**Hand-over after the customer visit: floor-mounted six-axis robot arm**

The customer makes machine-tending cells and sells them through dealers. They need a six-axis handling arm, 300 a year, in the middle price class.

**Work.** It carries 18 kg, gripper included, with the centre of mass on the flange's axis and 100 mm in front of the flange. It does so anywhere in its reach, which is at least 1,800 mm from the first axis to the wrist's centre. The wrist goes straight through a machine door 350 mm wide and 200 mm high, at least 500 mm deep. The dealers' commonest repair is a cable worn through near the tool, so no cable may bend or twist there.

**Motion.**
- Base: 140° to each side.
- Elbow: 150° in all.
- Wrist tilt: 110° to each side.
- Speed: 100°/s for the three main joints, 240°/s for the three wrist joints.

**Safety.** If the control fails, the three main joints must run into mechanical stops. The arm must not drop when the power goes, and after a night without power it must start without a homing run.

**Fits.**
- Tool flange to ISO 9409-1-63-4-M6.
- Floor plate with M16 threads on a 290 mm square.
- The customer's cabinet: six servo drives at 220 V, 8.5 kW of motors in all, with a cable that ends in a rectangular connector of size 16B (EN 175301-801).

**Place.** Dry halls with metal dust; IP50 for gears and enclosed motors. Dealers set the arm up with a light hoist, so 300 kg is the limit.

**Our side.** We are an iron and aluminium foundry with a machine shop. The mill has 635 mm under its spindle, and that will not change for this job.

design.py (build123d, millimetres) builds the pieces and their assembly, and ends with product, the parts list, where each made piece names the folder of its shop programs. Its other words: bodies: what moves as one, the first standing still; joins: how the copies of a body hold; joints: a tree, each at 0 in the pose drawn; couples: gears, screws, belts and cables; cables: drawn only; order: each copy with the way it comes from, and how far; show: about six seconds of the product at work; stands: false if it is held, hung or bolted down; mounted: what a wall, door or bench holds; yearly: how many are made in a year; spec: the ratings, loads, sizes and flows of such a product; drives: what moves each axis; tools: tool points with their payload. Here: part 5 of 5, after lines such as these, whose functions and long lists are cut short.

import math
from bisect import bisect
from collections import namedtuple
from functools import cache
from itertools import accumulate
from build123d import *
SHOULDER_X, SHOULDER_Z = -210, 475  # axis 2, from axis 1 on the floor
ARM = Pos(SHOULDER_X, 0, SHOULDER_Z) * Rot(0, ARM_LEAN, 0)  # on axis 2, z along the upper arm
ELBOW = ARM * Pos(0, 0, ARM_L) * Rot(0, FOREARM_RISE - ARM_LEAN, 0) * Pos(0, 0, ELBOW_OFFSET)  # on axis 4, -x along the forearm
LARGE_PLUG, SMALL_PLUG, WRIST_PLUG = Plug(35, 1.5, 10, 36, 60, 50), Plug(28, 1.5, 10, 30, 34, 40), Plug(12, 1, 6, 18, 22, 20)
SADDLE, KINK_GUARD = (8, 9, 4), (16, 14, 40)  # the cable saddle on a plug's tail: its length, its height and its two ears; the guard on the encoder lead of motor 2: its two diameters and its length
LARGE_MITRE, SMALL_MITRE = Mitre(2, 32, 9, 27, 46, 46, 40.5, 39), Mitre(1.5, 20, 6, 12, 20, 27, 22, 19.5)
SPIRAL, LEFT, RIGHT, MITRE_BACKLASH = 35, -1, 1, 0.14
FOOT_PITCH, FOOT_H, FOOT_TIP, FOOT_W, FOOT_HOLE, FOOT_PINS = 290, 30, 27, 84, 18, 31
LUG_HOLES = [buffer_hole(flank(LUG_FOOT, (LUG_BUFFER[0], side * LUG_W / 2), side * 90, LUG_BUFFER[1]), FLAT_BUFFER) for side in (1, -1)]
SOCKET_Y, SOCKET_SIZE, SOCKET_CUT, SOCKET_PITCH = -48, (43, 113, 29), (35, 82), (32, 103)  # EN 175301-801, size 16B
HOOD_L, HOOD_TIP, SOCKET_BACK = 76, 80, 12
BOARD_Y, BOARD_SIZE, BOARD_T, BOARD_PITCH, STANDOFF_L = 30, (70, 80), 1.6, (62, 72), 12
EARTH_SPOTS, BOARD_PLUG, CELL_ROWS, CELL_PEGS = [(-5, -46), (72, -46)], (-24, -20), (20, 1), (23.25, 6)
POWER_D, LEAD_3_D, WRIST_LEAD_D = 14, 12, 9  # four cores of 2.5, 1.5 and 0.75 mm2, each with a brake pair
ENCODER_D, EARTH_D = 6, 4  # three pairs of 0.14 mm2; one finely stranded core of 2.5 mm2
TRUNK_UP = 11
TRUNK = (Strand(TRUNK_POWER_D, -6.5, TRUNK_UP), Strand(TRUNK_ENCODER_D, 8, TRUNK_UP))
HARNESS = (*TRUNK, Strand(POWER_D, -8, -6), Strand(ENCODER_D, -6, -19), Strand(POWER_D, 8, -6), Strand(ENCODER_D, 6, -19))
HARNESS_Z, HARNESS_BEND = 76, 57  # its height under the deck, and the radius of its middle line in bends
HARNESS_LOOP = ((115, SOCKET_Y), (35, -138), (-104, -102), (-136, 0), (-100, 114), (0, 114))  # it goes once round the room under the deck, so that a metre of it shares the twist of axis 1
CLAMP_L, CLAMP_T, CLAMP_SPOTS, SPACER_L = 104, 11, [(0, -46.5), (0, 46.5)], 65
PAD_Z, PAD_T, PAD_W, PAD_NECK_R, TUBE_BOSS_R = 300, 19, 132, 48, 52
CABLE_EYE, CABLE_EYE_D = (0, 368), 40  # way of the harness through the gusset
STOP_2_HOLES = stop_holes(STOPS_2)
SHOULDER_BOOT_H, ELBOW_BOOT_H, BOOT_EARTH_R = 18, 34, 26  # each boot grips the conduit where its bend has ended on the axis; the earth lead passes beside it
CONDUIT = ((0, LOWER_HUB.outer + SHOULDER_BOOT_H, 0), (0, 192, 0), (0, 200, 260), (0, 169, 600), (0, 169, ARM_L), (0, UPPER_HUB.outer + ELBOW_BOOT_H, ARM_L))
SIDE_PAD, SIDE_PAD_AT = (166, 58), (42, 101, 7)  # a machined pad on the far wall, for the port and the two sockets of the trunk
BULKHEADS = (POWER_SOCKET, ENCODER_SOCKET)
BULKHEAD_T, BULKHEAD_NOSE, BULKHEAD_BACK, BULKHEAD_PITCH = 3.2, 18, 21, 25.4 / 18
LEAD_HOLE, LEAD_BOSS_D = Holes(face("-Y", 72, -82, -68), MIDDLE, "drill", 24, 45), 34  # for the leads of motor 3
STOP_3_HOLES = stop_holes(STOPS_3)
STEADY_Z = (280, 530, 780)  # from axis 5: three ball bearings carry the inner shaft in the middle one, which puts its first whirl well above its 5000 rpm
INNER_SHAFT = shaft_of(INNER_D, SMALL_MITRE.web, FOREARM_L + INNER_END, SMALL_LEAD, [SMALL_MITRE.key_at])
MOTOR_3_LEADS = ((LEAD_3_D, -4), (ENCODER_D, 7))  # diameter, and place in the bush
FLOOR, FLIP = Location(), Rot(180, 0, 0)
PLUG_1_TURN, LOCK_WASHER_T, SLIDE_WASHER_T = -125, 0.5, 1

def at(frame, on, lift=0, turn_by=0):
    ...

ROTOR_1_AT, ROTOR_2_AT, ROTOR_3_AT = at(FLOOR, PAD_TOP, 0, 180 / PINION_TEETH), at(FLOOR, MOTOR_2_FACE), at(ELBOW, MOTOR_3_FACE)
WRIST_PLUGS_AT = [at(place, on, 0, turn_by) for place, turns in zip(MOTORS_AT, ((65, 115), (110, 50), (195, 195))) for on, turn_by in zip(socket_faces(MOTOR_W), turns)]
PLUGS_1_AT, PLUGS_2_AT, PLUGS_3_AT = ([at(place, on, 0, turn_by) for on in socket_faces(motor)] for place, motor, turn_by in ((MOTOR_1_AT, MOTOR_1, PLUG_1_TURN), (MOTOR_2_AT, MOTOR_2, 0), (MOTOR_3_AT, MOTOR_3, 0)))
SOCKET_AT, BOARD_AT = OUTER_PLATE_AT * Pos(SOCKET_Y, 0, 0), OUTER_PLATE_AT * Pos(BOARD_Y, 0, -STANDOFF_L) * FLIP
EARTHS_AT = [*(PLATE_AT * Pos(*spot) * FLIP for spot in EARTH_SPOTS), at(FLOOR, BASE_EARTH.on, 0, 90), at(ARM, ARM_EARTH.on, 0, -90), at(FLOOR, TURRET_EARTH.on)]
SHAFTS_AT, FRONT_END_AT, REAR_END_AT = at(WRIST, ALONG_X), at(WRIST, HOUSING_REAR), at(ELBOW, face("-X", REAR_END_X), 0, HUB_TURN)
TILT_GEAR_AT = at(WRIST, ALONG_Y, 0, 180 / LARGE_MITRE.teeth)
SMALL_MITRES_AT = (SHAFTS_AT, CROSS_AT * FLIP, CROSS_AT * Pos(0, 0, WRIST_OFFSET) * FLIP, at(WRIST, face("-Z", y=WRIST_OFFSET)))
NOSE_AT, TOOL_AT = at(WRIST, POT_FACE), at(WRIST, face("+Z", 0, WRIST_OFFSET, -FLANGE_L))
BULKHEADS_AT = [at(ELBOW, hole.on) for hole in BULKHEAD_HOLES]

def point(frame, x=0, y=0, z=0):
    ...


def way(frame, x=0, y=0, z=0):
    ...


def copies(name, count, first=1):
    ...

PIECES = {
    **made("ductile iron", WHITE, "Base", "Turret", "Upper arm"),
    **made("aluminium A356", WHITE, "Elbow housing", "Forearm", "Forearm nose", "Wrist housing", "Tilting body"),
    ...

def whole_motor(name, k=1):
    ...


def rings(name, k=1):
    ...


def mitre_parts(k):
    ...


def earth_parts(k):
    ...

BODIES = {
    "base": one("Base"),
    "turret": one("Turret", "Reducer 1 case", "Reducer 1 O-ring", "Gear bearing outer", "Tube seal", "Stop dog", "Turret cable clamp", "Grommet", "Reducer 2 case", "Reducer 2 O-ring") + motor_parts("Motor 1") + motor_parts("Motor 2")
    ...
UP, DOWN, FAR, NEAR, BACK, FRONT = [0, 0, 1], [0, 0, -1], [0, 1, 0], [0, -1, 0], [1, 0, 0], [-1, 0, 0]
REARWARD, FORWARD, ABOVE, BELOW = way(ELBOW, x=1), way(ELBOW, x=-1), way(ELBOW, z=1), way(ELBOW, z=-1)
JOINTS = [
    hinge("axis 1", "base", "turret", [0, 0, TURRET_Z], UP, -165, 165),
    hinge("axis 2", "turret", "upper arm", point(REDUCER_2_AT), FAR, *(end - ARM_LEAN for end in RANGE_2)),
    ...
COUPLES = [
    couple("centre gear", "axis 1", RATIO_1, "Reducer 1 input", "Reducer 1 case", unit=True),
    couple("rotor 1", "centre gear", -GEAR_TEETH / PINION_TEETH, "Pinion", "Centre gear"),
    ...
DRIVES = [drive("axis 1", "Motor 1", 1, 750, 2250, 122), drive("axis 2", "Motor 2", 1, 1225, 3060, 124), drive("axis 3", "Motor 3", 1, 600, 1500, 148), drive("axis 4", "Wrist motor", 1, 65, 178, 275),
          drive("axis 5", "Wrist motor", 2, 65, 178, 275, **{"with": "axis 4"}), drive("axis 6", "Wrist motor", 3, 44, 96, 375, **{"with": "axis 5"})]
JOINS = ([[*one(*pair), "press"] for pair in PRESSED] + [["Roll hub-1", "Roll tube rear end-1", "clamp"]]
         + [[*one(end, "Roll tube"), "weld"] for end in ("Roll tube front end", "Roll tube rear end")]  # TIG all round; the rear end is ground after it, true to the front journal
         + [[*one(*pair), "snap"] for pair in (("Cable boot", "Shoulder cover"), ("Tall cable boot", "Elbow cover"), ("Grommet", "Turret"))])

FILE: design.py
def put(names, source=None, travel=None):
    names = [names] if isinstance(names, str) else names
    return {"put": [name if name[0] == "@" or name.rpartition("-")[2].isdigit() else f"{name}-1" for name in names], **({"from": source, "travel": travel} if source else {})}


def led_in(name, *moves):
    """A piece that comes by several straight moves (way, length), counted from its place outward."""
    return {**put(name), "path": [[round(v * length, 3) for v in heading] for heading, length in moves]}


def meshed(name, source, travel, gear, hand, place):
    """A spiral gear, or the group that carries it, winds into its mate along its own teeth."""
    slant = math.sqrt(0.5)
    lead = math.pi * (gear.module * gear.teeth - gear.width * slant) / (slant * math.tan(math.radians(SPIRAL)))
    return {**put(name, source, travel), "lead": hand * round(lead), "at": point(place)}


def stretch(name):
    """An O-ring is opened over its seat."""
    return {**put(name), "in_place": "opened"}


def group(name, *steps):
    return {"group": name, "steps": list(steps)}


def radial(place):
    return way(place, x=1)


def earth_stud(k, source):
    return [put(name, source, 15) for name in earth_parts(k)]


def screwed_in(name, places, travel=20):
    return [put(copy, way(place, z=1), travel) for copy, place in zip(copies(name, len(places)), places)]


def mitre_steps(k, source, travel):
    """A small mitre gear, with its shim before it and its key and set screw from the side."""
    shim, key, gear, screw = mitre_parts(k)
    return [put(shim, source, travel), led_in(key, (radial(SMALL_MITRES_AT[k - 1]), 2.5), (source, travel)), put(gear, source, travel), put(screw, radial(SMALL_MITRES_AT[k - 1]), 15)]


ORDER = [
    group("cable tube", put("Cable tube"), stretch("Tube O-ring")),
    group("reducer 1", put(["Reducer 1 case", "Reducer 1 carrier", "Reducer 1 input"]), stretch("Reducer 1 O-ring"), put("@cable tube", DOWN, 190), put(copies("Cable tube screw", 4), DOWN, 25),
          put("Centre gear", UP, 70), put(copies("Centre gear screw", 6), UP, 60), put(rings("Gear bearing"), UP, 40)),
    group("turret", put("Turret"), put("@reducer 1", DOWN, 110), put(copies("Reducer 1 case screw", 16), DOWN, 70), put("Stop dog", DOWN, 35), put("Tube seal", UP, 20), put("Grease plug-1", UP, 25),
          put(copies("Grease plug", 2, 2), NEAR, 20), put("Grommet", FAR, 25), *earth_stud(5, FAR), *screwed_in("Shoulder buffer", [holes.on.location for holes in STOP_2_HOLES])),
    # Each diamond pin is pressed into its bare link, over an anvil, and only slides into the reducer, so that no bearing takes the press.
    put("Base"), put("Output dowel-1", UP, 90), put("Drain O-ring", UP, 80), put("Pipe plug-1", FAR, 15), *screwed_in("Base buffer", [holes.on.location for holes in LUG_HOLES]), put("@turret", UP, 100), put(copies("Deck screw", 12), DOWN, 45),
    group("motor 1", put(whole_motor("Motor 1")), stretch("Motor O-ring-1"), put("Motor key-1", radial(ROTOR_1_AT), 10), put("Pinion", DOWN, 55), put("Pinion washer", DOWN, 10), put("Pinion screw", DOWN, 25)),
    put("@motor 1", UP, 80), put(copies("Motor 1 screw", 4), UP, 40),
    group("reducer 2", put(["Reducer 2 case", "Reducer 2 output", "Reducer 2 input"]), stretch("Reducer 2 O-ring")),

    put("@reducer 2", FAR, 90), put(copies("Reducer 2 case screw", 16), FAR, 50),
    group("motor 2", put(whole_motor("Motor 2")), stretch("Motor O-ring-2"), put("Motor key-2", radial(ROTOR_2_AT), 10)),
    put("@motor 2", NEAR, 120), put(copies("Motor 2 screw", 4), NEAR, 35), put("Input 2 screw", FAR, 70),
    *screwed_in("Large plug", PLUGS_1_AT + PLUGS_2_AT[:1], 15), *screwed_in("Guarded plug", PLUGS_2_AT[1:], 15),
    group("upper arm", put("Upper arm"), put(copies("Output dowel", 2, 2), NEAR, 40), put(copies("Hub O-ring", 2), NEAR, 35), put(copies("Stop dowel", 2), NEAR, 15)),
    put("@upper arm", FAR, 40), put(copies("Shoulder screw", 12), FAR, 120), put(copies("Grease plug", 2, 4), FAR, 90), *earth_stud(4, FAR), put("Elbow stop", NEAR, 20), put(copies("Stop screw", 2), NEAR, 30),

    group("reducer 3", put(["Reducer 3 case", "Reducer 3 output", "Reducer 3 input"]), stretch("Reducer 3 O-ring")),
    group("motor 3", put(whole_motor("Motor 3")), stretch("Motor 3 O-ring"), put("Motor key-3", radial(ROTOR_3_AT), 10)),
    group("reducer 4", put(["Wrist reducer case-1", "Wrist reducer output-1", "Roll wave generator"]), stretch("Wrist reducer O-ring-1"),
          put("Shaft key-1", FAR, 5), put("Roll pulley", REARWARD, 30), put("Pulley set screw-1", FAR, 15)),
    group("roll hub", put("Roll hub"), put("Wrist dowel-1", REARWARD, 10)),
    group("elbow", put("Elbow housing"), put(copies("Pipe plug", 2, 2), NEAR, 35), *screwed_in("Elbow buffer", [at(ELBOW, holes.on) for holes in STOP_3_HOLES], 15),
          put("@reducer 3", FAR, 130), put(copies("Reducer 3 case screw", 12), FAR, 70), put("@motor 3", NEAR, 80), put(copies("Motor 3 screw", 4), NEAR, 35),
          put("Input 3 screw", FAR, 100), put(copies("Small plug", 2), BELOW, 15), put("@reducer 4", FORWARD, 110), put(copies("Reducer 4 case screw", 8), FORWARD, 55), put("@roll hub", FORWARD, 15), put(copies("Roll hub screw", 8), FORWARD, 70)),
    put("@elbow", NEAR, 40), put(copies("Elbow screw", 10), FAR, 100),

    # The steady bearings are set on the inner shaft with retaining compound, and their bushes are greased to slide into the cone at the rear of the middle shaft's bore.
    group("inner shaft", put("Inner shaft"), *[step for k in (1, 2, 3) for step in (put(rings("Steady bearing", k), REARWARD, INNER_SHAFT.end - STEADY_Z[k - 1] + 10), stretch(f"Steady bush-{k}"))]),
    group("reducer 5", put(["Wrist reducer case-2", "Wrist reducer output-2", "Wave generator"]), stretch("Wrist reducer O-ring-2"),
          put("Tilt gear shim", NEAR, 25), put("Shaft key-5", radial(TILT_GEAR_AT), 5), put("Tilt gear", NEAR, 25), put("Tilt gear set screw-2", radial(TILT_GEAR_AT), 15)),
    group("cross shaft", put("Cross shaft"), *mitre_steps(2, NEAR, 30)[1:], put("Mitre shim-2", NEAR, 15)),
    group("bearing cap", put("Bearing cap"), stretch("Cap O-ring-1"), put(rings("Cross bearing", 1), FAR, 15)),
    group("tilting body", put("Tilting body"), put("Wrist dowel-2", NEAR, 60), put("Wave washer", NEAR, 90), put(rings("Cross bearing", 2), NEAR, 90)),
    group("reducer 6", put(["Reducer 6 case", "Reducer 6 output", "Reducer 6 input"]), stretch("Reducer 6 O-ring"), *mitre_steps(4, ABOVE, 20)),
    group("tool flange", put("Tool flange"), put("Wrist dowel-3", ABOVE, 15)),
    group("plain cap", put("Plain cap"), stretch("Cap O-ring-2"), put("Oil plug-2", FAR, 15)),
    group("wrist housing", put("Wrist housing"), put("Wrist dowel-4", REARWARD, 10), put("Oil plug-1", ABOVE, 20)),
    # The long shafts go in from the rear, before their seals. Each seal follows in plain view, oiled, over the shaft's cone and a thin fitting sleeve that covers the key seat.
    group("wrist", put("Roll tube"), put("Roll tube front end", FORWARD, 20), put("Roll tube rear end", REARWARD, 20), put("Needle bearing", REARWARD, 85), put(rings("Middle bearing", 2), REARWARD, 15),
          put("Middle shaft", REARWARD, 1000), put("Middle seal", FORWARD, 40), put(rings("Middle bearing", 1), FORWARD, 30), put("Shaft collar", REARWARD, 130), put("Collar set screw", FAR, 15),
          put("@inner shaft", REARWARD, 1040), put("Core seal", FORWARD, 35), put("Pinion shim", FORWARD, 45), put("Shaft key-4", FAR, 5), put("Tilt pinion", FORWARD, 45), put("Tilt gear set screw-1", FAR, 15),
          put(rings("Core bearing", 1), FORWARD, 25), *mitre_steps(1, FORWARD, 20), put("Roll key", radial(REAR_END_AT), 10),
          stretch("Roll tube O-ring"), put("@wrist housing", FORWARD, 100), put(copies("Wrist housing screw", 8), REARWARD, 30), meshed("@reducer 5", FAR, 60, LARGE_MITRE, RIGHT, TILT_GEAR_AT), put(copies("Reducer 5 case screw", 8), FAR, 45),
          meshed("@cross shaft", NEAR, 210, SMALL_MITRE, RIGHT, SMALL_MITRES_AT[1]), put("@bearing cap", NEAR, 60), put(copies("Cap screw", 3), NEAR, 20), put("Output O-ring", FAR, 60), put("@tilting body", FAR, 90), put(copies("Tilting body screw", 8), FAR, 120),
          *mitre_steps(3, FAR, 100), meshed("@reducer 6", BELOW, 75, SMALL_MITRE, LEFT, SMALL_MITRES_AT[3]), put(copies("Reducer 6 case screw", 8), BELOW, 30), put("Nose ring", BELOW, 20),
          put(copies("Nose ring screw", 4), BELOW, 20), put("Flange seal", BELOW, 15), put("@tool flange", BELOW, 45), put(copies("Tool flange screw", 6), BELOW, 60), put("@plain cap", FAR, 20), put(copies("Cap screw", 3, 4), FAR, 20)),
    group("forearm nose", put("Forearm nose"), put("Forearm dowel", REARWARD, 15), put("Vent plug", ABOVE, 15), put(rings("Nose bearing"), FORWARD, 50), put("Nose seal", FORWARD, 20)),
    group("forearm", put("Forearm"), put("@forearm nose", FORWARD, 20), put(copies("Forearm nose screw", 8), REARWARD, 460)),
    put("@forearm", FORWARD, 80), put(copies("Forearm screw", 8), REARWARD, 290), put("@wrist", FORWARD, 970), put("Roll clamp screw", FAR, 115), put("Access plug", FAR, 30),
    put("Long belt-1", REARWARD, 190), put("Motor plate", REARWARD, 170), put(copies("Motor plate screw", 4), REARWARD, 180),
    # The tilt and flange pulleys pass through the plate's window, and come off the same way once their belts are slackened and slipped back.
    put("Shaft key-2", FAR, 5), put("Tilt pulley", REARWARD, 190), put("Pulley set screw-2", FAR, 100), put(rings("Core bearing", 2), REARWARD, 160), put("Long belt-2", REARWARD, 175),
    put("Shaft key-3", FAR, 5), put("Flange pulley", REARWARD, 160), put("Pulley set screw-3", FAR, 105), put("Short belt", REARWARD, 155),
    *[group(f"motor {k + 3}", put(whole_motor("Wrist motor", k)), put(slide, FORWARD, 40), put(copies("Wrist motor screw", 4, 4 * k - 3), REARWARD, 125), put(f"Pulley key-{k}", FAR, 5),
            put(f"Motor pulley {k + 3}", FORWARD, 35), put(f"Pulley washer-{k}", FORWARD, 10), put(f"Pulley screw-{k}", FORWARD, 15))
      for k, slide in enumerate(("Upper motor slide-1", "Upper motor slide-2", "Lower motor slide"), 1)],
    put(copies("Slide spacer", 4), REARWARD, 160),
    put("@motor 4", REARWARD, 195), put("@motor 5", REARWARD, 195), put(copies("Slide washer", 6), REARWARD, 155), put(copies("Slide screw", 6), REARWARD, 165),
    put("@motor 6", REARWARD, 195), put(copies("Slide washer", 4, 7), REARWARD, 130), put(copies("Lower slide screw", 4), REARWARD, 165),
    *[led_in(plug, (way(place, z=1), WRIST_PLUG.grip + 0.5), *aside, (REARWARD, 115)) for plug, place, aside in zip(copies("Wrist plug", 6), WRIST_PLUGS_AT, ([], [(NEAR, 14)], [], [(FAR, 14)], [], []))],
    put("Port plug", FAR, 20), put("Lead bush", NEAR, 20),
    put(["Trunk power socket", "Trunk encoder socket"], FAR, 30), put(copies("Trunk socket screw", 8), FAR, 35), put(["Trunk power plug", "Trunk encoder plug"], FAR, 25),
    put("Rear gasket", REARWARD, 10), put("Rear cover", REARWARD, 10), put(copies("Rear cover screw", 8), REARWARD, 25),

    group("shoulder cover", put("Shoulder cover"), put("Cable boot", FAR, 10)), group("elbow cover", put("Elbow cover"), put("Tall cable boot", FAR, 10)),
    {**put("Conduit"), "in_place": "threaded"}, put("@shoulder cover", FAR, 25), put("@elbow cover", FAR, 40), put(copies("Hub cover screw", 12), FAR, 20), put("Turret cable clamp", UP, 20), put(copies("Turret clamp screw", 2), UP, 25),
    group("connector plate", put("Connector plate"), put(copies("Standoff", 4), BACK, 20), *earth_stud(1, FRONT), *earth_stud(2, FRONT), put("Battery board", FRONT, 15), put(copies("Board screw", 4), FRONT, 15),
          put("Socket", BACK, 25), put(copies("Socket screw", 4), BACK, 15), put(copies("Spacer", 2), FRONT, 15), put("Base cable clamp", FRONT, 15), put(copies("Base clamp screw", 2), FRONT, 90)),
    *earth_stud(3, BACK), put("Connector gasket", BACK, 10), put("@connector plate", BACK, 90), put(copies("Connector plate screw", 6), BACK, 20), put("Hood", BACK, 25), put("Latch-1", UP, 60), put("Latch-2", DOWN, 45),
]


def course(radius, *corners):
    """Stations (body, point, heading) along corners (body, point), each rounded to a radius."""
    bodies, spots = [body for body, _ in corners], [Vector(spot) for _, spot in corners]
    legs = [(b - a).normalized() for a, b in zip(spots, spots[1:])]
    stations = [(bodies[0], spots[0], legs[0])]
    for body, spot, before, after in zip(bodies[1:], spots[1:], legs, legs[1:]):
        angle, inward = math.radians(before.get_angle(after)), (after - before * before.dot(after)).normalized()
        start, count = spot - before * (radius * math.tan(angle / 2)), math.ceil(angle / 0.35)
        stations += [(body, start + (before * math.sin(t) + inward * (1 - math.cos(t))) * radius, before * math.cos(t) + inward * math.sin(t)) for t in (angle * k / count for k in range(count + 1))]
    return stations + [(bodies[-1], spots[-1], legs[-1])]


def laid(stations, offset):
    """The stations of a cable that keeps its place in a bundle."""
    out = [(stations[0][0], stations[0][1] + offset, stations[0][2])]
    for (_, _, before), (body, spot, after) in zip(stations, stations[1:]):
        offset -= (before + after) * (offset.dot(after) / (1 + before.dot(after)))
        out.append((body, spot + offset, after))
    return out


def cable(d, *corners, bundled=(), run=0, finish="black rubber"):
    """A cable through corners, each rounded to a little over three diameters. One that comes in a bundle runs straight on to its first corner."""
    start = [(body, spot + heading * ahead) for body, spot, heading in bundled[-1:] for ahead in (0, run)]
    stations = [*bundled[:-1], *course(3.1 * d, *start, *corners)]
    apart = [station for station, following in zip(stations, stations[1:]) if (following[1] - station[1]).length > 1] + stations[-1:]
    return {"d": d, "finish": finish, "through": [[body, [round(v, 2) for v in spot], [round(v, 4) for v in heading]] for body, spot, heading in apart]}


def on_body(body, frame, *spots):
    return [(body, point(frame, *spot)) for spot in spots]


# The middle of the harness: from the socket through the base's clamp, round the room under the deck, and up the cable tube through the turret's clamp
RISER = course(HARNESS_BEND, *on_body("base", FLOOR, (point(SOCKET_AT, z=-SOCKET_BACK)[0], SOCKET_Y, HARNESS_Z), *((*spot, HARNESS_Z) for spot in (*HARNESS_LOOP, (0, 0)))), *on_body("turret", FLOOR, (0, 0, PAD_Z + CLAMP_T - 1)))
# The middle of the trunk: on through the gusset, in a loop to axis 2, and through the conduit
LOOP_Y = 332
ARM_RUN = course(HARNESS_BEND, *on_body("turret", FLOOR, (0, TRUNK_UP, PAD_Z + CLAMP_T - 1), (0, TRUNK_UP, CABLE_EYE[1]), (0, 255, CABLE_EYE[1]), (-110, LOOP_Y, 420), (SHOULDER_X, LOOP_Y, SHOULDER_Z)),
                 *on_body("upper arm", ARM, *CONDUIT[1:]))


def riser(strand):
    return laid(RISER, Vector(0, strand.right, strand.up))


def trunk(k, run):
    """From the conduit it loops over to its plug on the elbow."""
    strand, socket = TRUNK[k], BULKHEADS[k]
    return cable(strand.d, *on_body("forearm", BULKHEADS_AT[k], (0, 0, CONDUIT[-1][1] + run - SIDE_PAD_AT[1]), (0, 0, socket.length)), bundled=riser(strand)[:-1] + laid(ARM_RUN, Vector(-strand.right, 0, 0)), run=run)


def into_plug(body, place, plug, lead):
    return on_body(body, place, (plug.tail + lead, 0, plug.stem), (plug.tail, 0, plug.stem))


def from_socket(k, spot, lead):
    return on_body("forearm", BULKHEADS_AT[k], (*spot, -BULKHEAD_BACK), (*spot, -BULKHEAD_BACK - lead))


def wrist_lead(k, spot, out, lead, *corners):
    """From the back of a trunk socket to a wrist motor's plug; the even ones carry power."""
    return cable((WRIST_LEAD_D, ENCODER_D)[k % 2], *from_socket(k % 2, spot, out), *on_body("forearm", ELBOW, *corners), *into_plug("forearm", WRIST_PLUGS_AT[k], WRIST_PLUG, lead))


def elbow_lead(k, spot, out, through, lead, *corners):
    """From the back of a trunk socket through the bush to a plug of motor 3."""
    d, aside = MOTOR_3_LEADS[k]
    x, _, z = LEAD_HOLE.on.origin + Vector(aside, 0, 0)
    return cable(d, *from_socket(k, spot, out), *on_body("forearm", ELBOW, *corners, *((x, y, z) for y in through)), *into_plug("forearm", PLUGS_3_AT[k], SMALL_PLUG, lead))


def motor_lead(k, run, lead, *corners, guard=0):
    """From the turret's clamp to a plug of motor 1 or 2."""
    strand = HARNESS[len(TRUNK) + k]
    return cable(strand.d, *on_body("turret", FLOOR, *corners), *into_plug("turret", (PLUGS_1_AT + PLUGS_2_AT)[k], LARGE_PLUG._replace(tail=LARGE_PLUG.tail + guard), lead), bundled=riser(strand), run=run)


def from_lug(k, lead, body="base"):
    return on_body(body, EARTHS_AT[k], (-14, 0, 2.5 + LOCK_WASHER_T), (-14 - lead, 0, 2.5 + LOCK_WASHER_T))


# Supply, all from the cabinet through the base's connector. Its breaker fuses the drives, its two stop channels take their torque off and let the brakes fall, and each drive trips when its motor is overloaded.
#   Motor rails, 3 x 220 V from one drive each, set to a steady current and to a limit for 3 s: motor 1 10 and 30 A, motor 2 14 and 30 A (2.5 mm2), motor 3 7 and 17 A (1.5 mm2), on the 40 A contacts;
#     motors 4 and 5 2.75 and 7.53 A, motor 6 1.86 and 4.06 A (0.75 mm2, the 10 A contacts). At 0.454 N m/A x 80 x 0.65 the wrist motors give 65 and 178 N m, and 44 and 96 N m at the flange.
#     No setting passes what its reducer bears, and every plug, terminal and wire is rated above it.
#   Brake rail, 24 V 4 A, one output of the cabinet for each brake; a pair in each motor's power cable.
#   Encoder rail, 5 V 1.2 A, and one RS-485 pair to each drive; in each motor's encoder cable.
#   Backup rail, 3.6 V 0.3 mA from the two cells on the battery board, through its fuse and its lead to the connector and on in the encoder cables.
#   Motors 1 and 2 have cables of their own. The trunk is two cables for motors 3 to 6, each with a keyed plug on the elbow; from the back of each socket one lead goes to each motor.
#     Power, 22 poles: the three phases of motor 3 and earth on the 23 A contacts; nine phases, a second earth and four brake pairs on the 13 A ones.
#     Encoders, 24 poles: a data, a 5 V and a backup pair for each motor; the screens go through the shells.
#   Earth runs in every power cable to the motor's frame and so to its link, from the connector to the plate's stud and on to the base, and by a lead of its own from the turret to the upper arm.
#     That lead hangs in a bight with 150 mm of slack, of which axis 2 takes 95.
# The harness is robot cable made for 180 degrees of twist a metre. Axis 1 twists the loop between the two clamps; axes 2 and 3 share the trunk from the turret's clamp to its plugs, and it turns in the arm's conduit.
CABLES = [
    trunk(0, 52), trunk(1, 37),
    motor_lead(0, 8, 35, (19, -15, 357)), motor_lead(1, 39, 8), motor_lead(2, 49, 24), motor_lead(3, 17, 16, guard=KINK_GUARD[2]),
    elbow_lead(0, (-3, 3), 63, (-40, -126), 40, (84, -30, 4)), elbow_lead(1, (-6, 10), 95, (-52, -118), 17),
    # Those of motors 4 and 5 rise behind them.
    wrist_lead(0, (10, -9), 14, 12, (113, 5, 33), (112, 4, 80)), wrist_lead(1, (6, -10), 13, 17, (109, 61, 31), (129, 52, 99)),
    wrist_lead(2, (0, -8), 19, 11, (108, -4, 33), (117, -7, 79)), wrist_lead(3, (4, -3), 7, 19, (124, -8, 56), (130, -51, 94)),
    wrist_lead(4, (13, 1), 7, 5), wrist_lead(5, (10, 1), 3, 3),
    cable(EARTH_D, *from_lug(4, 20, "turret"), *on_body("turret", FLOOR, (28, 262, 342), (-100, LOOP_Y + 12, 392), (-170, LOOP_Y, 320), (-225, 310, 340)),
          *on_body("upper arm", ARM, (BOOT_EARTH_R, 295, 0), (BOOT_EARTH_R, 200, 0)), *from_lug(3, 20, "upper arm")[::-1], finish="green plastic"),
    cable(4, *on_body("base", BOARD_AT, (*BOARD_PLUG, BOARD_T), (*BOARD_PLUG, 16)), *on_body("base", SOCKET_AT, (6, 30, -28), (6, 30, -SOCKET_BACK))),
    cable(3, *from_lug(0, 12), *on_body("base", SOCKET_AT, (16, -53, -36), (13, -32, -36), (13, -32, -SOCKET_BACK)), finish="green plastic"),
    cable(3, *from_lug(1, 44), *on_body("base", FLOOR, (222, 14, 44)), *from_lug(2, 15)[::-1], finish="green plastic"),
]

product = {
    "name": "Six-axis industrial robot arm",
    "yearly": 300,
    "pieces": PIECES,
    "bodies": BODIES,
    "joins": JOINS,
    "joints": JOINTS,
    "couples": COUPLES,
    "drives": DRIVES,
    "tools": [{"on": "Tool flange-1", "at": point(TOOL_AT), "payload_kg": 18}],
    "cables": CABLES,
    "order": ORDER,
    "show": [
        {"move": {"axis 2": -60, "axis 3": 5, "axis 5": 27}, "seconds": 1.2},
        {"move": {"axis 1": 40, "axis 2": -20, "axis 3": 10, "axis 6": 90}, "seconds": 1},
        {"move": {"axis 1": 100, "axis 2": -45, "axis 3": -15, "axis 4": 90, "axis 5": 130, "axis 6": 180}, "seconds": 1.3},
        {"move": {"axis 1": -70, "axis 2": -70, "axis 3": 15, "axis 4": 0, "axis 5": 27, "axis 6": -180}, "seconds": 1.8},
        {"move": {f"axis {k}": 0 for k in range(1, 7)}, "seconds": 1.2},
    ],
    "stands": False,
    "mounted": ["Base-1"],
    # The rating is that of the gear rooms and the motor box. The base is open below until it stands on its plate, and above round the harness
    "spec": {"grams": 230000, "volts": 220, "watts": 8500, "ip": 50, "mates": [["Tool flange-1", "PCD 63"], ["Base-1", f"holes {FOOT_PITCH}"]]},
}
